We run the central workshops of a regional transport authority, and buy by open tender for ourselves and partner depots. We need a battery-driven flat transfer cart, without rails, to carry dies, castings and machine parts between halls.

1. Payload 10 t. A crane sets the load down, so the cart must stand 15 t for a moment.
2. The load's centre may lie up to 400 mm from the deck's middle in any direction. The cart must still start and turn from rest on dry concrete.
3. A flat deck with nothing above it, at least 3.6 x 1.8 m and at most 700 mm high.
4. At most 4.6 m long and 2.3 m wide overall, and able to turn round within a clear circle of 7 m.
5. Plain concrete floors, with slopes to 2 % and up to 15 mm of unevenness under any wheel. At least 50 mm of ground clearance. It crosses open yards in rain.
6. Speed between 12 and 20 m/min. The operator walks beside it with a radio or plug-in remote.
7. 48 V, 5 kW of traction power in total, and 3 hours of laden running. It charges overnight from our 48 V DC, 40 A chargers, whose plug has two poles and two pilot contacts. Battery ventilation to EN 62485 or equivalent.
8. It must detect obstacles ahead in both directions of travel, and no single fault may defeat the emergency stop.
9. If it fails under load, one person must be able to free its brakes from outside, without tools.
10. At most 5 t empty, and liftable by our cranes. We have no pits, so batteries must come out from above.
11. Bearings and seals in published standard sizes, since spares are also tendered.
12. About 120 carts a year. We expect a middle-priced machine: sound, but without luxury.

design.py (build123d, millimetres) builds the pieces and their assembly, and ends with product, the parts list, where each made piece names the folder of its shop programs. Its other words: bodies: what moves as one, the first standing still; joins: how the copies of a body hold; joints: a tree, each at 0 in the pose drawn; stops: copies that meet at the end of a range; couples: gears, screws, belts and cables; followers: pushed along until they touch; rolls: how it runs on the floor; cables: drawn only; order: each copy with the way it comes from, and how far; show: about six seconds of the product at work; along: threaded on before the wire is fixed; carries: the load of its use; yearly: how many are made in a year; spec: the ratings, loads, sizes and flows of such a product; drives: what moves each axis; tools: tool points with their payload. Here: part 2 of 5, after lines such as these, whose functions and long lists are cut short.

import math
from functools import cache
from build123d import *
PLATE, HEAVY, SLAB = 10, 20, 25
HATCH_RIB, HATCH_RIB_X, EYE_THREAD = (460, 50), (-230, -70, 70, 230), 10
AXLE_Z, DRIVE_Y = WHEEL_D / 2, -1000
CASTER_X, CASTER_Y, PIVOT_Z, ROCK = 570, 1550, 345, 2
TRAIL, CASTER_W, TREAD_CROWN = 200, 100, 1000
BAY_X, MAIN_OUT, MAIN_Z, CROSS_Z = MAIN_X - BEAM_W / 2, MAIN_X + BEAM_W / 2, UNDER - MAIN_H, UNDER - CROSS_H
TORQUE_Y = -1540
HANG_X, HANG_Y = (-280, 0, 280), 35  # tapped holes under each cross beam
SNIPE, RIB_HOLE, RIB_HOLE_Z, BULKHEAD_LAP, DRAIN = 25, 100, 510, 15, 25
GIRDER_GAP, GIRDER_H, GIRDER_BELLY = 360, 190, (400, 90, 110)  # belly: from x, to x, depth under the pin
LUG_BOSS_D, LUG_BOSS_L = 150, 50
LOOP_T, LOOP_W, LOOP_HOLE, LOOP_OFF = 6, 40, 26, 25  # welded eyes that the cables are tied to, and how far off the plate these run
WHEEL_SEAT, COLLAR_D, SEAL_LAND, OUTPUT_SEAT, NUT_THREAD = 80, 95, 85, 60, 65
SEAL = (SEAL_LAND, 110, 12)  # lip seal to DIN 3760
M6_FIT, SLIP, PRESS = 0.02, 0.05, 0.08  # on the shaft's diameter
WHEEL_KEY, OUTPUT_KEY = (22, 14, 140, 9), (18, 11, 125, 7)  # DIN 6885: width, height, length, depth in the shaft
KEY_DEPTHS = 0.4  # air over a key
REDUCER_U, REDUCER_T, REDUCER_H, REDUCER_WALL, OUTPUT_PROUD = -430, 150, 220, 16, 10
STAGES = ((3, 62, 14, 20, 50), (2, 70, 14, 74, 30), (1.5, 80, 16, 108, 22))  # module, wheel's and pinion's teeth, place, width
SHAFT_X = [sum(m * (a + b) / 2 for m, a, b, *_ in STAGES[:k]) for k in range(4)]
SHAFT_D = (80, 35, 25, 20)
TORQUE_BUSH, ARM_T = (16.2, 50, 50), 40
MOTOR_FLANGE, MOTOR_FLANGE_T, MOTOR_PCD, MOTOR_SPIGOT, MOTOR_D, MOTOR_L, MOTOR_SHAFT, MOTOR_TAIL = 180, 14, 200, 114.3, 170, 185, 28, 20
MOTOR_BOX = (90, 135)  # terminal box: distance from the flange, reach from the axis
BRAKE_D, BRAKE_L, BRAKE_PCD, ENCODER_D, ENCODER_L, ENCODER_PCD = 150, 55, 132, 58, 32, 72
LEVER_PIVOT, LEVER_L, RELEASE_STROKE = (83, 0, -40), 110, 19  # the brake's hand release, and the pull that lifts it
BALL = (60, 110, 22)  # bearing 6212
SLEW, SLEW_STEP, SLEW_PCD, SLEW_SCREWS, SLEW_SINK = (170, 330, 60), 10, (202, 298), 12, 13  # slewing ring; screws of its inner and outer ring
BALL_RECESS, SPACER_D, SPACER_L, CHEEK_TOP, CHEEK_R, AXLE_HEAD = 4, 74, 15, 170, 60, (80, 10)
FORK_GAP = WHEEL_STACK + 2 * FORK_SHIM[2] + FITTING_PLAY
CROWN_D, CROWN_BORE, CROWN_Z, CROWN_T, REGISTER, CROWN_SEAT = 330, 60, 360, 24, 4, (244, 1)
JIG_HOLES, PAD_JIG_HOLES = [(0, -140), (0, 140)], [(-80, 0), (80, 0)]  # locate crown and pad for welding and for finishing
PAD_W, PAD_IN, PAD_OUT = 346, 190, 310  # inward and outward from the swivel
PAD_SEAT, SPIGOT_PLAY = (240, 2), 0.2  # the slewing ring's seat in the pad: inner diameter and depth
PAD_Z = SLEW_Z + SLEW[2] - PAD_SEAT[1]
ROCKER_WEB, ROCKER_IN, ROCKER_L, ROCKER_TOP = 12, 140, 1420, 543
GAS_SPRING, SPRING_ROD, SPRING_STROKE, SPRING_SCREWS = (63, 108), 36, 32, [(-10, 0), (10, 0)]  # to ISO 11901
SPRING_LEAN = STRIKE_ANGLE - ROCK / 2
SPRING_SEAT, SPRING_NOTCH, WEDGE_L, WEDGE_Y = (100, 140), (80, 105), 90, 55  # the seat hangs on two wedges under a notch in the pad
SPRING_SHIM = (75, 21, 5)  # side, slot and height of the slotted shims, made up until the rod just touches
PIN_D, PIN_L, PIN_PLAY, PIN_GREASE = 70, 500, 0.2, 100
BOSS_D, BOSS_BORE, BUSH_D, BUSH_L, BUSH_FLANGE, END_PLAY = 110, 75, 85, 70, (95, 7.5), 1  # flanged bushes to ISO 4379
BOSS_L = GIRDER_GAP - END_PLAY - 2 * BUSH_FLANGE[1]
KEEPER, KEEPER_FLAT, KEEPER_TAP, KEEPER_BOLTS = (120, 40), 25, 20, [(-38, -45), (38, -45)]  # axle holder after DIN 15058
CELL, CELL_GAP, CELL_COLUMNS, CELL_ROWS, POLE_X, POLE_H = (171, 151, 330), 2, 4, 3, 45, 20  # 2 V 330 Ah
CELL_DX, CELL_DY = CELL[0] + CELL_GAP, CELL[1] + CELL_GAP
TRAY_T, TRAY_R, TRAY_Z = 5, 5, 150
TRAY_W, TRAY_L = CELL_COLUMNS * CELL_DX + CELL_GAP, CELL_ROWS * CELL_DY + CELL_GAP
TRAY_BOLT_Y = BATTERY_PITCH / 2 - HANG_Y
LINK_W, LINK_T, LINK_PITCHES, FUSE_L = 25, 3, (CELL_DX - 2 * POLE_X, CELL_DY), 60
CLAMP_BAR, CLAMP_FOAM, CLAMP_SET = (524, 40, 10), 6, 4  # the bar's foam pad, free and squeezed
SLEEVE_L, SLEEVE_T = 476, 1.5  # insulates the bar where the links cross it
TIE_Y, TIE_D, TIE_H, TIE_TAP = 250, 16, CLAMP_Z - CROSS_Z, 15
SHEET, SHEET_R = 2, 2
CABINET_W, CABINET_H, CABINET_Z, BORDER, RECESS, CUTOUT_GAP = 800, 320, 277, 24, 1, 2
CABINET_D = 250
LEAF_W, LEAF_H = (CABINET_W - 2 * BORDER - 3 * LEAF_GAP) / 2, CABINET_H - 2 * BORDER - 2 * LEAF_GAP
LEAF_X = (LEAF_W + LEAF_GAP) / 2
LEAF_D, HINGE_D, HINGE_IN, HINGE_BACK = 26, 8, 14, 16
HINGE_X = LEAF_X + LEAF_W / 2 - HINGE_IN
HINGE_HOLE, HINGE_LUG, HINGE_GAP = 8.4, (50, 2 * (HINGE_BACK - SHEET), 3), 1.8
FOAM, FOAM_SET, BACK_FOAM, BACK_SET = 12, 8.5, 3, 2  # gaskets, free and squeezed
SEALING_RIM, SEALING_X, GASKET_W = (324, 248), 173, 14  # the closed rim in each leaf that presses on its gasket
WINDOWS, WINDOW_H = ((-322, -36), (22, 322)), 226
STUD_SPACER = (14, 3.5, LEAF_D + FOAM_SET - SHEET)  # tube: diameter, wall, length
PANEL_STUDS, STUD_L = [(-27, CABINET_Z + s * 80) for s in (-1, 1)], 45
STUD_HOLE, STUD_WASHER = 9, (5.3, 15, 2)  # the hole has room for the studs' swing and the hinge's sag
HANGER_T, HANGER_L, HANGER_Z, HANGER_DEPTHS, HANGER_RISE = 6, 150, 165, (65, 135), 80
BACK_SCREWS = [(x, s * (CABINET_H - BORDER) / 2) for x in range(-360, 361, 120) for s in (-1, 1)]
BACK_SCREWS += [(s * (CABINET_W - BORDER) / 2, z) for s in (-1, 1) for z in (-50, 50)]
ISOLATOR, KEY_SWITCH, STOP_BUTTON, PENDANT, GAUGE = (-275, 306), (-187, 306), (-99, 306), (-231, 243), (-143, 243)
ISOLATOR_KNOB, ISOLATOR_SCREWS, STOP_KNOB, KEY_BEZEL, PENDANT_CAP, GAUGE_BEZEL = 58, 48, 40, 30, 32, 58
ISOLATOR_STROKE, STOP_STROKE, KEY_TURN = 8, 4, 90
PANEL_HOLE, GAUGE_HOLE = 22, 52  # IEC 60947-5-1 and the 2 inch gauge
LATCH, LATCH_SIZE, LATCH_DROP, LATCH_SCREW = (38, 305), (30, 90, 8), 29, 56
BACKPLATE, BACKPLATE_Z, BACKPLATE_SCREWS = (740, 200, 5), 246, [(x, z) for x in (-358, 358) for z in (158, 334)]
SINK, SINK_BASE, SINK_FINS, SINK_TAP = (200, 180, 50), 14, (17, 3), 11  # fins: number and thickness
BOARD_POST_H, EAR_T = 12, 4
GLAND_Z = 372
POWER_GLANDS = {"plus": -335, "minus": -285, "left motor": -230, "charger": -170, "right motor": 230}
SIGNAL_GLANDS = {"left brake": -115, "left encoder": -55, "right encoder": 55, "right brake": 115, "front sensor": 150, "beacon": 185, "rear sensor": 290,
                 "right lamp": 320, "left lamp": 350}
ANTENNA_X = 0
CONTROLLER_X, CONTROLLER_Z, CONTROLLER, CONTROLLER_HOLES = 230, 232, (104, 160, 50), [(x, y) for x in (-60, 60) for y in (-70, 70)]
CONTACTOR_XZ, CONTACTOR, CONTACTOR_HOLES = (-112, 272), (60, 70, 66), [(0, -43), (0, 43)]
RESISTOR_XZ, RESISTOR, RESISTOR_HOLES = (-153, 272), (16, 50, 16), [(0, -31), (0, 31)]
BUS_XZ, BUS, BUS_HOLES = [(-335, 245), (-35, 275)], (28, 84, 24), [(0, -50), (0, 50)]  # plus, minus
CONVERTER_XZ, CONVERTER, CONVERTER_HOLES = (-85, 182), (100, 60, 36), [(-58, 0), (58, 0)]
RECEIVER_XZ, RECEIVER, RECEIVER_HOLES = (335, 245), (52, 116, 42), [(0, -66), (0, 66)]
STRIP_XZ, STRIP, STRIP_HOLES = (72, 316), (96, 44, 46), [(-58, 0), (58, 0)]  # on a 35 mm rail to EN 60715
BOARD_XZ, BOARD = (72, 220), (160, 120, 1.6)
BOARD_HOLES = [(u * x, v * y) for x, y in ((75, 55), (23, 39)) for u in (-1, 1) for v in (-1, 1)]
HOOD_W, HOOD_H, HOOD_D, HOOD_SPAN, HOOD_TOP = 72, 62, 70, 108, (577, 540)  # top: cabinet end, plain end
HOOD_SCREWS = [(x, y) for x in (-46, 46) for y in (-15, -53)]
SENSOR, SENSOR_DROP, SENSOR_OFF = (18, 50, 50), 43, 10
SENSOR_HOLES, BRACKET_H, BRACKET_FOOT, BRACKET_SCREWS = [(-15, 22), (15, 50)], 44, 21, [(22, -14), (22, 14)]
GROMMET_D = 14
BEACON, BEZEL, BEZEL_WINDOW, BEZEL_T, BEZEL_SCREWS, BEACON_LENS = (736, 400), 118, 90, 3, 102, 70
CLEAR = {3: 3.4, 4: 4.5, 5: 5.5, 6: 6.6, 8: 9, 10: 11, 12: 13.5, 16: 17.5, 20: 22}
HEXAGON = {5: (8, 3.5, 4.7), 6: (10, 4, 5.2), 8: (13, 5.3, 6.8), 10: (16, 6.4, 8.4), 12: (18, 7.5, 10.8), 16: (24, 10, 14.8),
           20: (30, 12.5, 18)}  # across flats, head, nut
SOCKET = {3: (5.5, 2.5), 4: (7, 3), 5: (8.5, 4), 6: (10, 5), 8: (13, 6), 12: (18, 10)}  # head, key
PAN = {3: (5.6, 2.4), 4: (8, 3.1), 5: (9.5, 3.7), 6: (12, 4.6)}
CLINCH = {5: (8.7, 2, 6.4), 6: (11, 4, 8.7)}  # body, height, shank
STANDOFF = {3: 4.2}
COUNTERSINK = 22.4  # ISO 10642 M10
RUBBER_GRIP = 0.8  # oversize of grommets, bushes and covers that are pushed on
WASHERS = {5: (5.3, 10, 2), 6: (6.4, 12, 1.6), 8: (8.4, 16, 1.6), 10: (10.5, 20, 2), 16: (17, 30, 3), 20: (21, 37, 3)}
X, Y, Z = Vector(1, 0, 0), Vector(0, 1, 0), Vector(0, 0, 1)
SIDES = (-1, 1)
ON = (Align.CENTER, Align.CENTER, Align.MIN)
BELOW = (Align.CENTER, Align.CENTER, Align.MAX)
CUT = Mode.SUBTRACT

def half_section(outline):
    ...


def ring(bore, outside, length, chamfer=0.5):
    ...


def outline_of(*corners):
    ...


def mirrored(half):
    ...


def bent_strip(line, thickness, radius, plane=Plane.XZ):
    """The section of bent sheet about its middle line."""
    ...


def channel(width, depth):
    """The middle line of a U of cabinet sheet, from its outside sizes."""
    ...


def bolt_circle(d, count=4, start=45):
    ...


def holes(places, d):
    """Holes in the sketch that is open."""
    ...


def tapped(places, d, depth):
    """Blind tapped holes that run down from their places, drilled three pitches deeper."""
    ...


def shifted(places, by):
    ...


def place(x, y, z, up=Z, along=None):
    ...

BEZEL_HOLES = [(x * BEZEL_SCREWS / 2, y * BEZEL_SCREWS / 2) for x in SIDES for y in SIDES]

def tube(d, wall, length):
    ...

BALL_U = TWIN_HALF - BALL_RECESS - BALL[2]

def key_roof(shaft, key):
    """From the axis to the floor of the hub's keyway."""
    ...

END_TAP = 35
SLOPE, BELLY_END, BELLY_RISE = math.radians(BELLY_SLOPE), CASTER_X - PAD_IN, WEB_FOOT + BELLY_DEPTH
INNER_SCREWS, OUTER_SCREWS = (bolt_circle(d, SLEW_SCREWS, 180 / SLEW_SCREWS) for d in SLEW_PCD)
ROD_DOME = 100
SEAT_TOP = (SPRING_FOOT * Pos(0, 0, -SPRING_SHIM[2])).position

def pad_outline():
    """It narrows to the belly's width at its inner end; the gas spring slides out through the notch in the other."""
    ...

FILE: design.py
@cache
def make_caster_pad():
    """The slewing ring is screwed up into its seat, and the inner edge is bevelled square to the belly."""
    with BuildPart() as pad:
        with BuildSketch():
            add(pad_outline())
            holes(OUTER_SCREWS, 12)
            holes(PAD_JIG_HOLES, CLEAR[8])
        extrude(amount=SLAB)
        with BuildSketch(Plane.XZ):
            add(outline_of((-PAD_IN, 0), (SLAB * math.tan(SLOPE) - PAD_IN, 0), (-PAD_IN, SLAB)))
        extrude(amount=PAD_W / 2, both=True, mode=CUT)
        with BuildSketch():
            Circle((SLEW[1] + SPIGOT_PLAY) / 2)
            Circle(PAD_SEAT[0] / 2, mode=CUT)
        extrude(amount=PAD_SEAT[1], mode=CUT)
    return pad.part


@cache
def make_spring_seat():
    with BuildPart() as seat:
        with BuildSketch():
            RectangleRounded(*SPRING_SEAT, 5)
            holes(SPRING_SCREWS, CLEAR[8])
        extrude(amount=HEAVY)
    return seat.part


@cache
def make_seat_wedge():
    drop, rise = PAD_Z - PIVOT_Z - SEAT_TOP.Z, WEDGE_L / 2 * math.tan(math.radians(SPRING_LEAN))
    with BuildPart() as wedge:
        with BuildSketch():
            add(outline_of((-WEDGE_L / 2, 0), (-WEDGE_L / 2, -drop - rise), (WEDGE_L / 2, rise - drop), (WEDGE_L / 2, 0)))
        extrude(amount=ROCKER_WEB)
    return wedge.part


ROCKER_BOSS = [(BUSH_D, -BOSS_L / 2, 1), (BOSS_D, -BOSS_L / 2, 1), (BOSS_D, BOSS_L / 2, 1), (BUSH_D, BOSS_L / 2, 1), (BUSH_D, BOSS_L / 2 - BUSH_L),
               (BOSS_BORE, BOSS_L / 2 - BUSH_L), (BOSS_BORE, BUSH_L - BOSS_L / 2), (BUSH_D, BUSH_L - BOSS_L / 2)]
PIVOT_BUSH = [(PIN_D, BUSH_FLANGE[1] - BUSH_L, 0.5), (BUSH_D + PRESS, BUSH_FLANGE[1] - BUSH_L, 1), (BUSH_D + PRESS, 0), (BUSH_FLANGE[0], 0), (*BUSH_FLANGE, 0.5),
              (PIN_D, BUSH_FLANGE[1], 1)]
PIVOT_PIN = [(0, -PIN_L / 2), (PIN_D - PIN_PLAY, -PIN_L / 2, 2), (PIN_D - PIN_PLAY, PIN_L / 2, 2), (0, PIN_L / 2)]
KEEPER_U, KEEPER_SLOT, NIPPLE_TAP, GREASE_D = GIRDER_GAP / 2 + LUG_BOSS_L, PLATE + 0.5, 10, 9


@cache
def make_rocker_boss():
    with BuildPart() as boss:
        revolve(half_section(ROCKER_BOSS), Axis.Z)
    return boss.part


@cache
def make_pivot_bush():
    with BuildPart() as bush:
        revolve(half_section(PIVOT_BUSH), Axis.Z)
    return bush.part


@cache
def make_pivot_pin():
    with BuildPart() as pin:
        revolve(half_section(PIVOT_PIN), Axis.Z)
        with Locations((0, -KEEPER_FLAT, KEEPER_U)):
            Box(PIN_D, PIN_D, KEEPER_SLOT, align=(Align.CENTER, Align.MAX, Align.MIN), mode=CUT)
        with Locations(*[place(0, 0, s * PIN_L / 2, s * Z) for s in SIDES]):
            Cylinder(10 / 2, NIPPLE_TAP, align=BELOW, mode=CUT)
            Cylinder(GREASE_D / 2, PIN_GREASE, align=BELOW, mode=CUT)
        with Locations(*[place(0, 0, s * (PIN_L / 2 - PIN_GREASE + 5), -Y) for s in SIDES]):
            Cylinder(5 / 2, PIN_D, align=ON, mode=CUT)
    return pin.part


@cache
def make_keeper():
    with BuildPart() as keeper:
        with BuildSketch():
            with Locations((0, -KEEPER_FLAT - 0.2 - KEEPER[1] / 2)):
                RectangleRounded(*KEEPER, 5)
            holes(KEEPER_BOLTS, CLEAR[12])
        extrude(amount=PLATE)
    return keeper.part


# ================================================================ caster
CROWN_SPIGOT = SLEW[0] - SPIGOT_PLAY
FORK_CROWN = [(CROWN_BORE, 0, 1), (CROWN_D, 0, 1), (CROWN_D, CROWN_T - CROWN_SEAT[1], 1), (CROWN_SEAT[0], CROWN_T - CROWN_SEAT[1]), (CROWN_SEAT[0], CROWN_T),
              (CROWN_SPIGOT, CROWN_T), (CROWN_SPIGOT, CROWN_T + REGISTER, 1), (CROWN_BORE, CROWN_T + REGISTER, 1)]
FORK_OUT = FORK_GAP / 2 + HEAVY
CASTER_TIP = FORK_OUT - 4  # short of the cheek's face, so that the end bolt clamps the spacers
CASTER_AXLE = [(0, -FORK_OUT - AXLE_HEAD[1]), (AXLE_HEAD[0], -FORK_OUT - AXLE_HEAD[1], 1), (AXLE_HEAD[0], -FORK_OUT, 0.5), (BALL[0] - SLIP, -FORK_OUT),
               (BALL[0] - SLIP, CASTER_TIP, 1.5), (0, CASTER_TIP)]
MIDDLE_SPACER = ring(BALL[0] + 0.3, SPACER_D, 2 * BALL_U)
SIDE_SPACER = ring(BALL[0] + 0.3, SPACER_D, SPACER_L)


@cache
def make_fork_crown():
    with BuildPart() as crown:
        revolve(half_section(FORK_CROWN), Axis.Z)
        with Locations(*JIG_HOLES):
            Hole(CLEAR[8] / 2)
        with Locations(*INNER_SCREWS):
            Hole(CLEAR[12] / 2)
    return crown.part


@cache
def make_fork_cheek():
    rise = CROWN_Z - AXLE_Z
    tops = [Vector(TRAIL + s * CHEEK_TOP / 2, rise) for s in SIDES]
    angles = [math.atan2(t.Y, t.X) - s * math.acos(CHEEK_R / t.length) for s, t in zip(SIDES, tops)]
    tangents = [Vector(math.cos(a), math.sin(a)) * CHEEK_R for a in angles]
    with BuildPart() as cheek:
        with BuildSketch():
            with BuildLine():
                Polyline(tangents[0], *tops, tangents[1])
                ThreePointArc(tangents[1], (0, -CHEEK_R), tangents[0])
            make_face()
            holes([(0, 0)], BALL[0])
        extrude(amount=HEAVY)
    return cheek.part


@cache
def make_caster_axle():
    with BuildPart() as axle:
        revolve(half_section(CASTER_AXLE), Axis.Z)
        tapped([(0, 0, CASTER_TIP)], 20, END_TAP)
    return axle.part


@cache
def make_middle_spacer():
    with BuildPart() as spacer:
        revolve(half_section(MIDDLE_SPACER), Axis.Z)
    return spacer.part


@cache
def make_side_spacer():
    with BuildPart() as spacer:
        revolve(half_section(SIDE_SPACER), Axis.Z)
    return spacer.part


# ================================================================ battery trays; a tray's x lies along the cart
# The deck roofs the bay; it is open below, so that the cells are aired and cooled.
TRAY_H = CROSS_Z - TRAY_Z
TRAY_LINE = mirrored([(-TRAY_BOLT_Y - 22, TRAY_H - TRAY_T / 2), (-(TRAY_L + TRAY_T) / 2, TRAY_H - TRAY_T / 2), (-(TRAY_L + TRAY_T) / 2, TRAY_T / 2)])
TRAY_SPAN = TRAY_W + 4 * TRAY_T
TRAY_BOLTS = [(s * TRAY_BOLT_Y, x) for s in SIDES for x in HANG_X]
TRAY_TIES = [(s * TIE_Y, k * CELL_DX) for s in SIDES for k in SIDES]
TRAY_HOLES = [(x, y, TRAY_H, CLEAR[10] + 1) for x, y in TRAY_BOLTS] + [(0, 0, 0, DRAIN)]
CLAMP_PAD = (TRAY_L - 2 * CELL_GAP, CLAMP_BAR[1], 3)


@cache
def make_battery_tray():
    with BuildPart() as tray:
        extrude(bent_strip(TRAY_LINE, TRAY_T, TRAY_R), amount=TRAY_SPAN / 2, both=True)
        for x, y, z, d in TRAY_HOLES:
            with Locations((x, y, z)):
                Cylinder(d / 2, 4 * TRAY_T, mode=CUT)
    return tray.part


@cache
def make_tray_end():
    with BuildPart() as end:
        with BuildSketch() as shape:
            Rectangle(TRAY_L, TRAY_H - 3 * TRAY_T, align=(Align.CENTER, Align.MIN))
            chamfer(shape.vertices().group_by(Axis.Y)[0], 2 * TRAY_R)
        extrude(amount=TRAY_T)
    return end.part


@cache
def make_clamp_bar():
    with BuildPart() as bar:
        with BuildSketch():
            RectangleRounded(*CLAMP_BAR[:2], 5)
            holes([(s * TIE_Y, 0) for s in SIDES], CLEAR[8])
        extrude(amount=CLAMP_BAR[2])
    return bar.part


@cache
def make_clamp_pad():
    with BuildPart() as pad:
        with BuildSketch():
            RectangleRounded(*CLAMP_PAD)
        extrude(amount=CLAMP_FOAM)
    return pad.part


@cache
def make_tie_post():
    with BuildPart() as post:
        Cylinder(TIE_D / 2, TIE_H, align=ON)
        tapped([(0, 0, TIE_H)], 8, TIE_TAP)
    return post.part


def link(pitch):
    with BuildPart() as bar:
        with BuildSketch():
            SlotCenterToCenter(pitch, LINK_W)
            holes([(s * pitch / 2, 0) for s in SIDES], CLEAR[8])
        extrude(amount=LINK_T)
    return bar.part


@cache
def make_cell_link():
    return link(LINK_PITCHES[0])


@cache
def make_row_link():
    return link(LINK_PITCHES[1])


# ================================================================ cabinet
SHELL_L = CABINET_D - 2 * SHEET
SHELL_LINE = channel(CABINET_W, CABINET_H / 2)
SHELL_HOLES = [(s * HINGE_X, HINGE_BACK - CABINET_D / 2, 0, HINGE_D + 1) for s in SIDES] + [
    (s * CABINET_W / 2, depth - CABINET_D / 2, CABINET_H / 2 - HANGER_RISE, CLINCH[6][2]) for s in SIDES for depth in HANGER_DEPTHS]


@cache
def make_cabinet_shell():
    """The lower half; turned over it is the upper one."""
    with BuildPart() as shell:
        extrude(bent_strip(SHELL_LINE, SHEET, SHEET_R), amount=SHELL_L / 2, both=True)
        for x, y, z, d in SHELL_HOLES:
            with Locations(place(x, y, z, X if z else Z)):
                Cylinder(d / 2, 4 * SHEET, mode=CUT)
    return shell.part


def cabinet_ring(thickness, hole=None):
    with BuildPart() as frame:
        with BuildSketch():
            RectangleRounded(CABINET_W, CABINET_H, SHEET_R + SHEET)
            Rectangle(CABINET_W - 2 * BORDER, CABINET_H - 2 * BORDER, mode=CUT)
            if hole:
                holes(BACK_SCREWS, hole)
        extrude(amount=thickness)
    return frame.part


@cache
def make_front_frame():
    return cabinet_ring(SHEET)


@cache
def make_rear_frame():
    return cabinet_ring(SHEET, CLINCH[5][2])


@cache
def make_back_gasket():
    return cabinet_ring(BACK_FOAM, WASHERS[5][1] + 0.4)


@cache
def make_mullion():
    """Welded all round in the shell; both leaves close on it, and the hinges stay outside the sealed room."""
    with BuildPart() as stop:
        with BuildSketch():
            RectangleRounded(CABINET_W - 2 * SHEET, CABINET_H - 2 * SHEET, SHEET_R)
            for start, end in WINDOWS:
                with Locations(((start + end) / 2, 0)):
                    RectangleRounded(end - start, WINDOW_H, 4, mode=CUT)
            holes(shifted(PANEL_STUDS, (0, -CABINET_Z)), STUD_HOLE)
        extrude(amount=SHEET)
    return stop.part


GASKET_OUTSIDE, GASKET_INSIDE = ((*(side - SHEET + s * GASKET_W for side in SEALING_RIM), r) for s, r in ((1, 8), (-1, 2)))


@cache
def make_door_gasket():
    with BuildPart() as gasket:
        with BuildSketch():
            RectangleRounded(*GASKET_OUTSIDE)
            RectangleRounded(*GASKET_INSIDE, mode=CUT)
        extrude(amount=FOAM)
    return gasket.part


SEALING_LINE = channel(SEALING_RIM[1], SEALING_RIM[0] / 2)


@cache
def make_sealing_rim():
    """Half a rim; two are butted and welded into each leaf."""
    with BuildPart() as rim:
        extrude(bent_strip(SEALING_LINE, SHEET, SHEET_R), amount=(LEAF_D - SHEET) / 2, both=True)
    return rim.part


@cache
def make_hinge_lug():
    with BuildPart() as lug:
        with BuildSketch():
            with Locations((CABINET_W / 2 - SHEET - HINGE_X, 0)):
                Rectangle(*HINGE_LUG[:2], align=(Align.MAX, Align.CENTER))
            holes([(0, 0)], HINGE_HOLE)
        extrude(amount=HINGE_LUG[2])
    return lug.part


@cache
def make_stud_spacer():
    return tube(*STUD_SPACER)


LEAF_CORNER = SHEET_R + SHEET + 1
PANEL_MID, DOOR_MID = (LEAF_X, -CABINET_Z), (-LEAF_X, -CABINET_Z)
ISOLATOR_HOLES = [(s * ISOLATOR_SCREWS / 2, 0) for s in SIDES]
PANEL_HOLES = [(shifted([KEY_SWITCH, STOP_BUTTON, PENDANT], PANEL_MID), PANEL_HOLE + 0.3), (shifted([GAUGE], PANEL_MID), GAUGE_HOLE + 0.3),
               (shifted([ISOLATOR], PANEL_MID), 14), (shifted(shifted(ISOLATOR_HOLES, ISOLATOR), PANEL_MID), CLEAR[5])]
DOOR_HOLES = [(shifted([LATCH], DOOR_MID), PANEL_HOLE + 0.3), (shifted([(LATCH[0], LATCH[1] - LATCH_SCREW)], DOOR_MID), CLEAR[4])]


def leaf(cutouts, hinge_side):
    """A pan with its face on z = 0 and four flanges turned back."""
    back = lambda line: [(a, -b) for a, b in line]
    with BuildPart() as pan:
        extrude(bent_strip(back(channel(LEAF_W, LEAF_D)), SHEET, SHEET_R), amount=LEAF_H / 2 - LEAF_CORNER, both=True)
        extrude(bent_strip(back(channel(LEAF_H, LEAF_D)), SHEET, SHEET_R, Plane.YZ), amount=LEAF_W / 2 - LEAF_CORNER, both=True)
        for places, d in cutouts:
            with Locations(*places):
                Hole(d / 2)
        with Locations(place(hinge_side * (HINGE_X - LEAF_X), 0, -HINGE_BACK, Y)):
            Hole(HINGE_HOLE / 2)
    return pan.part


@cache
def make_control_panel():
    return leaf(PANEL_HOLES, -1)


@cache
def make_door():
    return leaf(DOOR_HOLES, 1)


CLIP_GROOVE, CLIP_T, CLIP_U = (6, 0.9), 0.7, CABINET_H / 2 + 0.5
HINGE_HALF = [(HINGE_D, CLIP_U), (CLIP_GROOVE[0], CLIP_U), (CLIP_GROOVE[0], CLIP_U + CLIP_GROOVE[1]), (HINGE_D, CLIP_U + CLIP_GROOVE[1]),
              (HINGE_D, CLIP_U + 4, 0.8), (0, CLIP_U + 4)]
HINGE_ROD = [(d, -z, *edge) for d, z, *edge in reversed(HINGE_HALF)] + HINGE_HALF


@cache
def make_hinge_rod():
    with BuildPart() as rod:
        revolve(half_section(HINGE_ROD), Axis.Z)
    return rod.part


CONTROLLER_XZ = [(s * CONTROLLER_X, CONTROLLER_Z) for s in SIDES]
SINK_SCREWS = [hole for at in CONTROLLER_XZ for hole in shifted(CONTROLLER_HOLES, at)]
DEVICE_TAPS = [hole for at, some in (*((at, BUS_HOLES) for at in BUS_XZ), (CONTACTOR_XZ, CONTACTOR_HOLES), (RESISTOR_XZ, RESISTOR_HOLES),
                                     (CONVERTER_XZ, CONVERTER_HOLES), (RECEIVER_XZ, RECEIVER_HOLES), (STRIP_XZ, STRIP_HOLES)) for hole in shifted(some, at)]
BOARD_POSTS = shifted(BOARD_HOLES, BOARD_XZ)


@cache
def make_cabinet_back():
    level = (0, -CABINET_Z)
    with BuildPart() as back:
        with BuildSketch():
            RectangleRounded(CABINET_W, CABINET_H, SHEET_R + SHEET)
            holes(BACK_SCREWS, CLEAR[5])
            holes(shifted(BACKPLATE_SCREWS, level), CLINCH[6][2])
            holes(shifted(SINK_SCREWS, level), CLEAR[4])
            holes(shifted([(x, GLAND_Z) for x in POWER_GLANDS.values()], level), 25.3)
            holes(shifted([(x, GLAND_Z) for x in (*SIGNAL_GLANDS.values(), ANTENNA_X)], level), 16.3)
        extrude(amount=SHEET)
    return back.part


@cache
def make_backplate():
    level = (0, -BACKPLATE_Z)
    with BuildPart() as plate:
        with BuildSketch():
            RectangleRounded(*BACKPLATE[:2], 5)
            holes(shifted(BACKPLATE_SCREWS, level), CLEAR[6])
            holes(shifted(SINK_SCREWS, level), CLEAR[4])
            holes(shifted(DEVICE_TAPS, level), 4)
            holes(shifted(BOARD_POSTS, level), STANDOFF[3])
        extrude(amount=BACKPLATE[2])
    return plate.part


@cache
def make_logic_board():
    with BuildPart() as board:
        with BuildSketch():
            Rectangle(*BOARD[:2])
            holes(BOARD_HOLES, 3.2)
        extrude(amount=BOARD[2])
    return board.part


# ================================================================ made fittings on the end plates
HOOD_RELIEF = (SHEET_R + SHEET + 1, SHEET_R + SHEET + 3)
BRACKET_LINE = [((SENSOR[0] + SHEET) / 2, SENSOR_OFF + SENSOR[2] - 2), ((SENSOR[0] + SHEET) / 2, SHEET / 2), (SENSOR[0] / 2 + BRACKET_FOOT, SHEET / 2)]
BRACKET_HOLES = [(x, y, 0, CLEAR[4]) for x, y in BRACKET_SCREWS] + [(SENSOR[0] / 2, y, z, CLEAR[4]) for y, z in SENSOR_HOLES]


@cache
def make_sensor_hood():
    corner = SHEET_R + SHEET
    with BuildPart() as hood:
        extrude(bent_strip([(x, -y) for x, y in channel(HOOD_W, HOOD_H)], SHEET, SHEET_R, Plane.XY), amount=HOOD_D, dir=Z)
        with Locations((0, -HOOD_RELIEF[0], 0)):
            Box(HOOD_SPAN, HOOD_H, corner + 1, align=(Align.CENTER, Align.MAX, Align.MIN), mode=CUT)
        for s in SIDES:
            line = [(s * HOOD_SPAN / 2, SHEET / 2), (s * (HOOD_W - SHEET) / 2, SHEET / 2), (s * (HOOD_W - SHEET) / 2, 2 * corner)]
            extrude(bent_strip(line, SHEET, SHEET_R, Plane.XZ.offset(HOOD_H)), amount=HOOD_H - HOOD_RELIEF[1], dir=Y)
        with Locations(*HOOD_SCREWS):
            Hole(CLEAR[4] / 2)
    return hood.part


@cache
def make_sensor_bracket():
    with BuildPart() as bracket:
        extrude(bent_strip(BRACKET_LINE, SHEET, SHEET_R), amount=BRACKET_H / 2, both=True)
        for x, y, z, d in BRACKET_HOLES:
            with Locations(place(x, y, z, X if z else Z)):
                Cylinder(d / 2, 4 * SHEET, mode=CUT)
    return bracket.part


@cache
def make_beacon_bezel():
    with BuildPart() as bezel:
        with BuildSketch():
            RectangleRounded(BEZEL, BEZEL, 3)
            RectangleRounded(BEZEL_WINDOW, BEZEL_WINDOW, 3, mode=CUT)
            holes(BEZEL_HOLES, CLEAR[4])
        extrude(amount=BEZEL_T)
    return bezel.part


# ================================================================ bought: fasteners
def turned(outline):
    with BuildPart() as piece:
        revolve(half_section(outline), Axis.Z)
    return piece.part


def hexagon(across):
    with BuildSketch() as shape:
        RegularPolygon(across / 2, 6, major_radius=False)
    return shape.sketch


@cache
def make_hex_bolt(d, length):
    with BuildPart() as bolt:
        extrude(hexagon(HEXAGON[d][0]), amount=HEXAGON[d][1])
        Cylinder(d / 2, length, align=BELOW)
    return bolt.part


@cache
def make_cap_screw(d, length):
    head, key = SOCKET[d]
    with BuildPart() as screw:
        revolve(half_section([(0, -length), (d, -length), (d, 0), (head, 0), (head, d, d / 10), (0, d)]), Axis.Z)
        extrude(hexagon(key).moved(Pos(0, 0, d / 2)), amount=d, mode=CUT)
    return screw.part


@cache
def make_pan_screw(d, length):
    head, height = PAN[d]
    with BuildPart() as screw:
        revolve(half_section([(0, -length), (d, -length), (d, 0), (head, 0), (head, height, height / 2), (0, height)]), Axis.Z)
        with Locations(*[Pos(0, 0, height) * Rot(0, 0, a) for a in (0, 90)]):
            Box(d, d / 4, height / 2, align=BELOW, mode=CUT)
    return screw.part


@cache
def make_hatch_screw():
    with BuildPart() as screw:
        revolve(half_section([(0, -20), (10, -20), (10, (10 - COUNTERSINK) / 2), (COUNTERSINK, 0), (0, 0)]), Axis.Z)
        extrude(hexagon(6), amount=-4, mode=CUT)
    return screw.part


@cache
def make_hatch_plug():
    with BuildPart() as plug:
        Cylinder(EYE_THREAD / 2, PLATE, align=BELOW)
        extrude(hexagon(5), amount=-4, mode=CUT)
    return plug.part


@cache
def make_spring_shim():
    side, slot, height = SPRING_SHIM
    with BuildPart() as shim:
        with BuildSketch():
            RectangleRounded(side, side, 5)
            with Locations((-side / 4, 0)):
                SlotOverall(side, slot, mode=CUT)
        extrude(amount=height)
    return shim.part


@cache
def make_nut(d, across=None, height=None):
    with BuildPart() as nut:
        extrude(hexagon(across or HEXAGON[d][0]), amount=height or HEXAGON[d][2])
        Hole(d / 2)
    return nut.part


@cache
def make_nylon_nut(d):
    across, _, height = HEXAGON[d]
    with BuildPart() as nut:
        extrude(hexagon(across), amount=height)
        Cylinder(0.47 * across, height + 0.3 * d, align=ON)
        Hole(d / 2)
    return nut.part


@cache
def make_ring(bore, outside, height):
    return tube(outside, (outside - bore) / 2, height)


@cache
def make_clinch_nut(d):
    body, height, shank = CLINCH[d]
    return turned([(d, -0.9), (shank, -0.9), (shank, 0), (body, 0), (body, height), (d, height)])


@cache
def make_weld_stud():
    return turned([(0, 0), (6.5, 0), (6.5, 1), (5, 1), (5, STUD_L, 0.4), (0, STUD_L)])


@cache
def make_e_clip():
    with BuildPart() as clip:
        with BuildSketch():
            Circle(6)
            Circle(CLIP_GROOVE[0] / 2, mode=CUT)
            Rectangle(6, 5.2, align=(Align.MIN, Align.CENTER), mode=CUT)
        extrude(amount=CLIP_T)
    return clip.part


@cache
def make_locknut(size):
    with BuildPart() as nut:
        revolve(half_section(ring(*size, 1)), Axis.Z)
        with PolarLocations(size[1] / 2, 4):
            Box(6, 7, size[2], align=ON, mode=CUT)
    return nut.part


@cache
def make_key(size):
    with BuildPart() as key:
        with BuildSketch():
            SlotOverall(size[2], size[0])
        extrude(amount=size[1])
    return key.part


@cache
def make_nipple():
    with BuildPart() as nipple:
        revolve(half_section([(0, -5.5), (10, -5.5), (10, 0), (8, 0), (8, 5), (5, 8), (6.5, 10), (6.5, 12, 1.5), (0, 12)]), Axis.Z)
        extrude(hexagon(11), amount=4)
        Hole(1)
    return nipple.part


@cache
def make_gland(d, bore):
    with BuildPart() as gland:
        revolve(half_section([(0, -9), (d, -9), (d, 0), (d + 3, 0), (d + 3, GLAND_L, 2), (0, GLAND_L)]), Axis.Z)
        extrude(hexagon(d + 5), amount=5)
        Hole(bore / 2)
    return gland.part


@cache
def make_grommet():
    return turned([(7, -2), (GROMMET_D + 6, -2), (GROMMET_D + 6, 0), (GROMMET_D + RUBBER_GRIP, 0), (GROMMET_D + RUBBER_GRIP, PLATE - 0.5, 0.5), (7, PLATE - 0.5)])


@cache
def make_loop_grommet():
    bore, neck, flange = LOOP_HOLE - 6, LOOP_HOLE + RUBBER_GRIP, LOOP_HOLE + 6
    return turned([(bore, -2, 1), (flange, -2), (flange, 0), (neck, 0), (neck, LOOP_T + 1, 0.5), (bore, LOOP_T + 1, 1)])


@cache
def make_conduit_bush(d, wall):
    bore = d - 2 * wall
    return turned([(bore - 3, -15), (bore + RUBBER_GRIP, -15, 0.5), (bore + RUBBER_GRIP, 0), (d - 1, 0), (d - 1, 3), (bore - 3, 3, 1.5)])

# ================================================================ bought: bearings and seals, the rolling row drawn with one ring
@cache
def make_bearing_ring(size, outer):
    bore, outside, width = size
    lip, race = outside - (outside - bore) * 0.3, outside - (outside - bore) * 0.18
    if outer:
        return turned([(lip, 0), (outside, 0, 1), (outside, width, 1), (lip, width), (lip, width * 0.85), (race, width * 0.65), (race, width * 0.35),
                       (lip, width * 0.15)])
    land = bore + (outside - bore) * 0.3
    return turned([(bore, 0, 1), (land, 0), (land, width * 0.15), (lip - 0.1, width * 0.15), (race - 0.1, width * 0.35), (race - 0.1, width * 0.65),
                   (lip - 0.1, width * 0.85), (land, width * 0.85), (land, width), (bore, width, 1)])


RACE_D, SLEW_TAP, SLEW_NIPPLE_Z = sum(SLEW_PCD) / 2, 25, (SLEW[2] + SLEW_STEP) / 2


def ball_row(play):
    return [(RACE_D + d + play, SLEW[2] / 2 + s * (half + play / 2)) for d, s, half in ((2, -1, 8), (16, -1, 4), (16, 1, 4), (2, 1, 8))]


@cache
def make_slewing_inner():
    """With the balls, and the upper lip seal."""
    land, top, row = RACE_D - 2, SLEW[2] - SLEW_STEP, ball_row(-0.1)
    with BuildPart() as inner:
        revolve(half_section([(SLEW[0], 0, 1), (land, 0), (land, row[0][1]), *row, (land, row[-1][1]), (land, top - 3), (row[0][0], top - 3), (row[0][0], top),
                              (SLEW[0], top, 1)]), Axis.Z)
        tapped([place(x, y, 0, -Z) for x, y in INNER_SCREWS], 12, SLEW_TAP)
    return inner.part


@cache
def make_slewing_outer():
    """With the lower lip seal."""
    land, lip = RACE_D + 2, RACE_D - 1.9
    with BuildPart() as outer:
        revolve(half_section([(lip, SLEW_STEP), (SLEW[1], SLEW_STEP, 1), (*SLEW[1:], 1), (land, SLEW[2]), *reversed(ball_row(0)), (land, SLEW_STEP + 3),
                              (lip, SLEW_STEP + 3)]), Axis.Z)
        with Locations(*[place(x, y, SLEW_STEP, -Z) for x, y in OUTER_SCREWS]):
            CounterBoreHole(CLEAR[12] / 2, SOCKET[12][0] / 2 + 1, SLEW_SINK)
        tapped([place(SLEW[1] / 2, 0, SLEW_NIPPLE_Z, X)], 10, NIPPLE_TAP)
    return outer.part


@cache
def make_lip_seal():
    shaft, outside, width = SEAL
    return turned([(shaft + 3, 0), (outside, 0), (outside, width), (outside - 4, width), (outside - 4, 2), (shaft + 6, 2), (shaft + 5, width - 2),
                   (shaft + 1, width - 2), (shaft - 0.6, width - 4)])


# ================================================================ bought: gas spring
SPRING_BODY, SPRING_TAP, SPRING_GUIDE = GAS_SPRING[1] - SPRING_STROKE, 11, 20
PISTON_D, PISTON_TOP, PISTON_T = SPRING_ROD + 8, SPRING_BODY - SPRING_GUIDE, 6


@cache
def make_gas_spring():
    floor = PISTON_TOP - PISTON_T - SPRING_STROKE
    with BuildPart() as cylinder:
        revolve(half_section([(0, 0), (GAS_SPRING[0], 0, 1), (GAS_SPRING[0], SPRING_BODY, 2), (SPRING_ROD + 0.1, SPRING_BODY), (SPRING_ROD + 0.1, PISTON_TOP),
                              (PISTON_D + 0.1, PISTON_TOP), (PISTON_D + 0.1, floor), (0, floor)]), Axis.Z)
        tapped([place(x, y, 0, -Z) for x, y in SPRING_SCREWS], 8, SPRING_TAP)
    return cylinder.part


@cache
def make_spring_rod():
    """Its domed end rolls on the striker."""
    with BuildPart() as rod:
        revolve(half_section([(0, PISTON_TOP - PISTON_T), (PISTON_D, PISTON_TOP - PISTON_T), (PISTON_D, PISTON_TOP), (SPRING_ROD, PISTON_TOP),
                              (SPRING_ROD, GAS_SPRING[1] + 1), (0, GAS_SPRING[1] + 1)]), Axis.Z)
        with Locations(Pos(0, 0, GAS_SPRING[1] - ROD_DOME) * Rot(90, 0, 0)):
            Sphere(ROD_DOME, mode=Mode.INTERSECT)
    return rod.part


# ================================================================ bought: reducer, motor, brake and encoder; z runs outward along the axle
INPUT_D, ARM_X, SHAFT_END, MOTOR_TAP = 45, DRIVE_Y - TORQUE_Y, 6, 20
MOTOR_KEY, TAIL_KEY = (8, 7, 40, 4), (6, 6, 10, 3.5)
MOTOR_HOLES, BRAKE_HOLES, ENCODER_HOLES = bolt_circle(MOTOR_PCD), bolt_circle(BRAKE_PCD, 3, 0), bolt_circle(ENCODER_PCD, 2, 90)
BRAKE_LEAD, ENCODER_LEAD, DISC_T = 20, 18, 12
LEVER_BAR, LEVER_PIN, WIRE_X, WIRE_HOLE, GUIDE_L, GUIDE_FLOOR = (8, 12), 6, LEVER_PIVOT[0] + LEVER_L, 3, 45, -35


@cache
def make_reducer_case():
    with BuildPart() as case:
        with BuildSketch():
            with Locations((SHAFT_X[-1] / 2, 0)):
                RectangleRounded(SHAFT_X[-1] + REDUCER_H, REDUCER_H, 40)
        extrude(amount=REDUCER_T)
        with BuildSketch(Plane.XY.offset((REDUCER_T - ARM_T) / 2)):
            add(outline_of((SHAFT_X[-1], -REDUCER_H / 2), (ARM_X, -ARM_T), (ARM_X, ARM_T), (SHAFT_X[-1], REDUCER_H / 2)))
            with Locations((ARM_X, 0)):
                Circle(ARM_T)
            holes([(ARM_X, 0)], TORQUE_BUSH[1] - PRESS)
        extrude(amount=ARM_T)
        with BuildSketch(Plane.XY.offset(REDUCER_WALL)):
            with Locations((SHAFT_X[-1] / 2, 0)):
                RectangleRounded(SHAFT_X[-1] + REDUCER_H - 2 * REDUCER_WALL, REDUCER_H - 2 * REDUCER_WALL, 24)
        extrude(amount=REDUCER_T - 2 * REDUCER_WALL, mode=CUT)
        Hole(SHAFT_D[0] / 2 + 0.03)
        for x, d in zip(SHAFT_X[1:], SHAFT_D[1:]):
            with Locations((x, 0, SHAFT_END - 0.1)):
                Cylinder(d / 2 + 0.03, REDUCER_T - 2 * SHAFT_END + 0.2, align=ON, mode=CUT)
        with Locations((SHAFT_X[-1], 0)):
            Cylinder(INPUT_D / 2 + 0.03, REDUCER_WALL, align=ON, mode=CUT)
            Cylinder(MOTOR_SPIGOT / 2, 4, align=ON, mode=CUT)
            with Locations(*MOTOR_HOLES):
                Cylinder(12, MOTOR_TAP + 10, align=ON)
        tapped([place(x + SHAFT_X[-1], y, 0, -Z) for x, y in MOTOR_HOLES], 12, MOTOR_TAP)
    return case.part


@cache
def make_reducer_shaft(k):
    """Shaft k from the output, with its wheel and pinion at their pitch circles."""
    start, end = (-OUTPUT_PROUD, REDUCER_T + OUTPUT_PROUD) if k == 0 else (SHAFT_END, REDUCER_T - SHAFT_END)
    gears = [(m * wheel, z, w) for m, wheel, _, z, w in STAGES[k:k + 1]] + [(m * pinion, z, w) for m, _, pinion, z, w in STAGES[max(k - 1, 0):k]]
    with BuildPart() as shaft:
        with Locations((0, 0, start)):
            Cylinder(SHAFT_D[k] / 2, end - start, align=ON)
        for d, z, width in gears:
            with Locations((0, 0, z)):
                Cylinder(d / 2 - 0.05, width, align=ON)
        if k == 0:
            with Locations((0, 0, REDUCER_WALL + 0.1)):
                Cylinder(SHAFT_D[0] / 2 + 1.5, REDUCER_T - 2 * REDUCER_WALL - 0.2, align=ON)
        if k == 3:
            with Locations((0, 0, start)):
                Cylinder(INPUT_D / 2, 60, align=ON)
            with Locations((0, 0, REDUCER_WALL + 0.1)):
                Cylinder(INPUT_D / 2 + 3, 10, align=ON)
        if k in (0, 3):
            bore, key, length = (OUTPUT_SEAT, OUTPUT_KEY, end - start) if k == 0 else (MOTOR_SHAFT, MOTOR_KEY, 48)
            with Locations((0, 0, start)):
                Cylinder(bore / 2, length, align=ON, mode=CUT)
                Box(key_roof(bore, key), key[0], length, align=(Align.MIN, Align.CENTER, Align.MIN), mode=CUT)
    return shaft.part


@cache
def make_motor_stator():
    with BuildPart() as stator:
        with BuildSketch():
            RectangleRounded(MOTOR_FLANGE, MOTOR_FLANGE, 16)
            holes(MOTOR_HOLES, CLEAR[12])
        extrude(amount=-MOTOR_FLANGE_T)
        Cylinder(MOTOR_D / 2, MOTOR_L, align=BELOW)
        Cylinder(MOTOR_SPIGOT / 2 - 0.02, 3.5, align=ON)
        with Locations((0, 0, -2 * MOTOR_FLANGE_T)):
            with PolarLocations(MOTOR_D / 2, 20, start_angle=9):
                Box(10, 9, MOTOR_L - 4 * MOTOR_FLANGE_T, align=BELOW, mode=CUT)  # cooling grooves
        with Locations(place(0, 0, -MOTOR_BOX[0], -X)):
            Box(80, 80, MOTOR_BOX[1] - 15, align=ON)
            Cylinder(15, MOTOR_BOX[1], align=ON)
        with Locations((0, 0, -25)):
            Cylinder(48, MOTOR_L - 50, align=BELOW, mode=CUT)
        Hole(15.03)
        tapped([place(x, y, -MOTOR_L, -Z) for x, y in BRAKE_HOLES], 6, 14)
    return stator.part


@cache
def make_motor_rotor():
    tail = -MOTOR_L - BRAKE_L - ENCODER_L + 6
    with BuildPart() as rotor:
        revolve(half_section([(0, tail), (MOTOR_TAIL, tail, 1), (MOTOR_TAIL, -MOTOR_L + 1), (30, -MOTOR_L + 1), (30, 25.1 - MOTOR_L), (40, 25.1 - MOTOR_L),
                              (40, 35 - MOTOR_L), (94, 35 - MOTOR_L),
                              (94, -35), (40, -35), (40, -25.1), (30, -25.1), (30, 3), (MOTOR_SHAFT - SLIP, 3), (MOTOR_SHAFT - SLIP, 52, 1), (0, 52)]), Axis.Z)
        for d, key, z in ((MOTOR_SHAFT, MOTOR_KEY, 9), (MOTOR_TAIL, TAIL_KEY, -MOTOR_L - TAIL_KEY[2] - 1)):
            with Locations((0, 0, z)):
                Box(key_roof(d, key) - KEY_DEPTHS, key[0], key[2], align=(Align.MIN, Align.CENTER, Align.MIN))
    return rotor.part


@cache
def make_brake_magnet():
    with BuildPart() as magnet:
        revolve(half_section([(116, 0), (BRAKE_D, 0), (BRAKE_D, -BRAKE_L, 2), (MOTOR_TAIL + 4, -BRAKE_L), (MOTOR_TAIL + 4, -DISC_T), (116, -DISC_T)]), Axis.Z)
        with Locations(place(-BRAKE_D / 2 + 2, 0, -BRAKE_LEAD, -X)):
            Cylinder(7, 12, align=ON)
        with Locations(place(*LEVER_PIVOT, Y)):  # clevis of the release lever
            Cylinder(LEVER_PIN / 2, 2 * LEVER_BAR[0])
            with Locations(*[(-3, 0, s * (LEVER_BAR[0] / 2 + 2.1)) for s in SIDES]):
                Box(22, 16, 4)
        with BuildSketch():  # abutment of the release cable
            with Locations(((BRAKE_D / 2 + WIRE_X) / 2, 0)):
                SlotCenterToCenter(WIRE_X - BRAKE_D / 2, 20)
            holes([(WIRE_X, 0)], WIRE_HOLE)
        extrude(amount=-PLATE)
        with Locations(*BRAKE_HOLES):
            Hole(CLEAR[6] / 2)
        tapped([place(x, y, -BRAKE_L, -Z) for x, y in ENCODER_HOLES], 3, 8)
    return magnet.part


@cache
def make_brake_lever():
    """Drawn toward the motor, it lifts the brake for towing."""
    with BuildPart() as lever:
        with BuildSketch(Plane.XZ):
            with Locations((LEVER_L / 2, 0)):
                SlotCenterToCenter(LEVER_L, LEVER_BAR[1])
            holes([(0, 0)], LEVER_PIN + 0.1)
        extrude(amount=LEVER_BAR[0] / 2, both=True)
    return lever.part


@cache
def make_release_guide():
    with BuildPart() as guide:
        revolve(half_section([(0, -GUIDE_L), (PANEL_HOLE, -GUIDE_L, 1), (PANEL_HOLE, 0), (30, 0), (30, 8, 1), (0, 8)]), Axis.Z)
        revolve(half_section(plunger(8, GUIDE_FLOOR + 3 + RELEASE_STROKE, 8, RELEASE_STROKE, 0.2)), Axis.Z, mode=CUT)
        Hole(WIRE_HOLE / 2)
    return guide.part


@cache
def make_release_handle():
    with BuildPart() as handle:
        revolve(half_section(plunger(8, GUIDE_FLOOR + 3, 45)), Axis.Z)
        with Locations(place(0, 0, 45, X)):
            Cylinder(10, 90)
        fillet(handle.edges().group_by(Axis.X)[0] + handle.edges().group_by(Axis.X)[-1], 4)
    return handle.part


@cache
def make_brake_disc():
    with BuildPart() as disc:
        with BuildSketch(Plane.XY.offset(-0.1)):
            Circle(56)
            Circle(MOTOR_TAIL / 2, mode=CUT)
            Rectangle(key_roof(MOTOR_TAIL, TAIL_KEY), TAIL_KEY[0], align=(Align.MIN, Align.CENTER), mode=CUT)
        extrude(amount=0.2 - DISC_T)
    return disc.part


@cache
def make_encoder_body():
    with BuildPart() as body:
        revolve(half_section([(30.1, 0), (ENCODER_PCD + 10, 0), (ENCODER_PCD + 10, -2), (ENCODER_D, -2), (ENCODER_D, -ENCODER_L, 1), (0, -ENCODER_L), (0, 4 - ENCODER_L),
                              (30.1, 4 - ENCODER_L), (30.1, -16.1), (50, -16.1), (50, -13.9), (30.1, -13.9)]), Axis.Z)
        with Locations(place(-ENCODER_D / 2 + 2, 0, -ENCODER_LEAD, -X)):
            Cylinder(6, 10, align=ON)
        with Locations(*ENCODER_HOLES):
            Hole(CLEAR[3] / 2)
    return body.part


@cache
def make_encoder_disc():
    return turned([(MOTOR_TAIL, -1), (30, -1), (30, -14), (48, -14), (48, -16), (30, -16), (30, -24), (MOTOR_TAIL, -24)])


# ================================================================ bought: electrics
GLAND_L, STUD_H, PLUG_H, LUG_L, LUG_RISE, LUG_TAB, FUSE_TAB = 24, 12, 10, 45, 6, 18, 20
# Terminals on the front of each device, but on the back of the isolator.
CONTROLLER_STUDS = {"plus": (-35, 58), "minus": (35, 58), "U": (-35, 15), "V": (0, 15), "W": (35, 15)}
CONTROLLER_PLUGS = {"signal": (-25, -50), "encoder": (25, -50)}
CONTACTOR_STUDS, CONTACTOR_PLUGS, RESISTOR_TAGS = {"in": (-15, 15), "out": (15, 15)}, {"coil": (0, -24)}, {"in": (0, 18), "out": (0, -18)}
BUS_STUDS = [(0, 28), (0, 0), (0, -28)]
CONVERTER_PLUGS, RECEIVER_PLUGS = {"in": (-32, 0), "out": (32, 0)}, {"out": (0, -35), "aerial": (0, 35)}
ISOLATOR_STUDS, ISOLATOR_D, BLOCK_D, GAUGE_D, BARREL_L = {"in": (-20, 0), "out": (20, 0)}, 62, 52, 45, 22
STRIP_POLES = 8


@cache
def make_cell():
    with BuildPart() as cell:
        with BuildSketch():
            RectangleRounded(*CELL[:2], 6)
        extrude(amount=CELL[2])
        chamfer(cell.edges().group_by(Axis.Z)[0], 3)
        with Locations((0, 0, CELL[2])):
            Cylinder(16, 10, align=ON)  # valve
        for s, d in zip(SIDES, (22, 25)):
            with Locations((s * POLE_X, 0, CELL[2])):
                Cylinder(d / 2, POLE_H, align=ON)
            tapped([(s * POLE_X, 0, CELL[2] + POLE_H)], 8, 16)
    return cell.part


@cache
def make_cable_lug():
    with BuildPart() as lug:
        with BuildSketch():
            with Locations((5, 0)):
                SlotCenterToCenter(10, LUG_TAB)
            holes([(0, 0)], 8.4)
        extrude(amount=LINK_T)
        with Locations(place(14, 0, LUG_RISE, X)):
            Cylinder(LUG_RISE, LUG_L - 14, align=ON)
    return lug.part


def terminal_hood(tab, reach):
    """The outside of a cover over a pole's bolt and the tab under it."""
    with BuildPart() as hood:
        with BuildSketch():
            Circle(tab / 2 + 3)
            Rectangle(reach, tab + 6, align=(Align.MIN, Align.CENTER))
        extrude(amount=15)
        chamfer(hood.edges().group_by(Axis.Z)[-1], 1)
    return hood.part


@cache
def make_lug_cover():
    with BuildPart() as cover:
        add(terminal_hood(LUG_TAB, LUG_L))
        with BuildSketch():
            with Locations((5, 0)):
                SlotCenterToCenter(10, LUG_TAB - RUBBER_GRIP)
            Rectangle(LUG_L, 2 * LUG_RISE - RUBBER_GRIP, align=(Align.MIN, Align.CENTER))
        extrude(amount=2 * LUG_RISE, mode=CUT)
    return cover.part


@cache
def make_fuse_cover():
    """It grips the bolt's head."""
    with BuildPart() as cover:
        add(terminal_hood(FUSE_TAB, FUSE_L / 4))
        with BuildSketch():
            with Locations((FUSE_L / 6, 0)):
                SlotCenterToCenter(FUSE_L / 3, FUSE_TAB + 0.5)
        extrude(amount=LINK_T, mode=CUT)
        Cylinder(HEXAGON[8][0] / 2 + 0.3, 10, align=ON, mode=CUT)
    return cover.part


@cache
def make_clamp_sleeve():
    with BuildPart() as sleeve:
        with BuildSketch(Plane.YZ):
            with Locations((0, CLAMP_BAR[2] / 2)):
                RectangleRounded(CLAMP_BAR[1] + 2 * SLEEVE_T, CLAMP_BAR[2] + 2 * SLEEVE_T, SLEEVE_T)
                Rectangle(*CLAMP_BAR[1:], mode=CUT)
        extrude(amount=SLEEVE_L / 2, both=True)
    return sleeve.part


@cache
def make_link_cover(pitch):
    with BuildPart() as cover:
        with BuildSketch():
            SlotCenterToCenter(pitch, LINK_W + 5)
        extrude(amount=13)
        chamfer(cover.edges().group_by(Axis.Z)[-1], 2)
        with BuildSketch():
            SlotCenterToCenter(pitch, LINK_W - RUBBER_GRIP)
        extrude(amount=10, mode=CUT)
    return cover.part


@cache
def make_terminal_fuse():
    """Its tab lies on the pole and its body on the cell's lid; the cable's lug is bolted to its far end."""
    with BuildPart() as fuse:
        with BuildSketch():
            with Locations((FUSE_L / 6, 0)):
                SlotCenterToCenter(FUSE_L / 3, FUSE_TAB)
            holes([(0, 0)], 8.4)
        extrude(amount=LINK_T)
        with Locations((FUSE_L / 2, 0, -POLE_H)):
            Box(FUSE_L / 2, LINK_W, POLE_H + 12, align=ON)
        with Locations((FUSE_L - 5, 0, -POLE_H)):
            Box(FUSE_L / 2, LINK_W, POLE_H, align=ON)
        tapped([(FUSE_L, 0, 0)], 8, 15)
    return fuse.part


def device(size, screws, studs=(), plugs=(), screw=4):
    """A box on a foot with screw holes; studs for the heavy cables and keyed plug-in screw terminals for the light ones on its front."""
    span = [max(size[k], 2 * max(abs(hole[k]) for hole in screws) + 12) for k in (0, 1)]
    with BuildPart() as unit:
        with BuildSketch():
            RectangleRounded(*span, 3)
            holes(screws, CLEAR[screw])
        extrude(amount=EAR_T)
        with BuildSketch():
            RectangleRounded(*size[:2], 3)
        extrude(amount=size[2])
        for x, y in studs:
            with Locations((x, y, size[2])):
                Cylinder(9, STUD_H, align=ON)
        for x, y in plugs:
            with Locations((x, y, size[2])):
                Box(20, 12, PLUG_H, align=ON)
    return unit.part


@cache
def make_motor_controller():
    with BuildPart() as controller:
        add(device(CONTROLLER, CONTROLLER_HOLES, CONTROLLER_STUDS.values(), CONTROLLER_PLUGS.values()))
        with Locations((0, 0, CONTROLLER[2] / 2 + EAR_T)):
            with GridLocations(CONTROLLER[0], 12, 2, 11):
                Box(16, 6, CONTROLLER[2] - 2 * PLUG_H, mode=CUT)  # cooling fins
    return controller.part


@cache
def make_terminal_strip():
    with BuildPart() as strip:
        add(device(STRIP, STRIP_HOLES))
        with Locations((0, 0, STRIP[2])):
            with GridLocations(STRIP[0] / STRIP_POLES, 0, STRIP_POLES - 1, 1):
                Box(1, STRIP[1], 6, align=BELOW, mode=CUT)
    return strip.part


@cache
def make_heat_sink():
    count, thickness = SINK_FINS
    with BuildPart() as sink:
        Box(*SINK[:2], SINK_BASE, align=ON)
        with GridLocations((SINK[0] - thickness) / (count - 1), 0, count, 1):
            Box(thickness, *SINK[1:], align=ON)
        tapped([place(x, y, 0, -Z) for x, y in CONTROLLER_HOLES], 4, SINK_TAP)
    return sink.part


@cache
def make_precharge_resistor():
    with BuildPart() as resistor:
        add(device(RESISTOR, RESISTOR_HOLES))
        with Locations(*[(x, y, RESISTOR[2]) for x, y in RESISTOR_TAGS.values()]):
            Cylinder(3, PLUG_H, align=ON)
    return resistor.part


@cache
def make_aerial():
    with BuildPart() as aerial:
        revolve(half_section([(0, -9), (16, -9), (16, 0), (12, 0), (12, 20), (9, 24), (7, 90, 1.5), (0, 90)]), Axis.Z)
        extrude(hexagon(21), amount=5)
    return aerial.part


def plunger(d, seat, top, stroke=0, play=0):
    """The outline of a switch's rod, whose collar rests under a seat; with a stroke and play, of the room that it moves in."""
    return [(0, seat - 3 - stroke), (d + 6 + play, seat - 3 - stroke), (d + 6 + play, seat), (d + play, seat), (d + play, top), (0, top)]


@cache
def make_isolator():
    with BuildPart() as isolator:
        with BuildSketch(Plane.XY.offset(-SHEET)):
            RectangleRounded(70, 76, 6)
        extrude(amount=SHEET - ISOLATOR_D)
        revolve(half_section(plunger(12, -20, 0, ISOLATOR_STROKE, 0.2)), Axis.Z, mode=CUT)
        with Locations(*[(x, y, -ISOLATOR_D) for x, y in ISOLATOR_STUDS.values()]):
            Cylinder(9, STUD_H, align=BELOW)
        tapped([(x, y, -SHEET) for x, y in ISOLATOR_HOLES], 5, 12)
    return isolator.part


@cache
def make_isolator_plunger():
    return turned([*plunger(12, -20, 24)[:-1], (8, 24), (8, 36), (0, 36)])


def mushroom(d, neck, start, top):
    with BuildPart() as knob:
        revolve(half_section([(0, start), (neck, start), (neck + 4, top - 14), (d, top - 12), (d, top), (0, top)]), Axis.Z)
        fillet(knob.edges().group_by(Axis.Z)[-1].filter_by(GeomType.CIRCLE), 6)
    return knob.part


@cache
def make_isolator_knob():
    with BuildPart() as knob:
        add(mushroom(ISOLATOR_KNOB, 20, 24, 50))
        with Locations((0, 0, 24)):
            Cylinder(8 / 2, 14, align=ON, mode=CUT)
    return knob.part


BARREL, KEY_LUG = [(0, -BARREL_L), (PANEL_HOLE, -BARREL_L), (PANEL_HOLE, 0), (KEY_BEZEL, 0)], (8, 3, 4)


@cache
def make_stop_button():
    with BuildPart() as button:
        revolve(half_section([*BARREL, (KEY_BEZEL, 10, 1), (22.2, 10), (22.2, 2), (0, 2)]), Axis.Z)
        revolve(half_section(plunger(8, -8, 2, STOP_STROKE, 0.2)), Axis.Z, mode=CUT)
    return button.part


@cache
def make_stop_mushroom():
    with BuildPart() as head:
        add(mushroom(STOP_KNOB, 22, 8, 32))
        revolve(half_section(plunger(8, -8, 8)), Axis.Z)
    return head.part
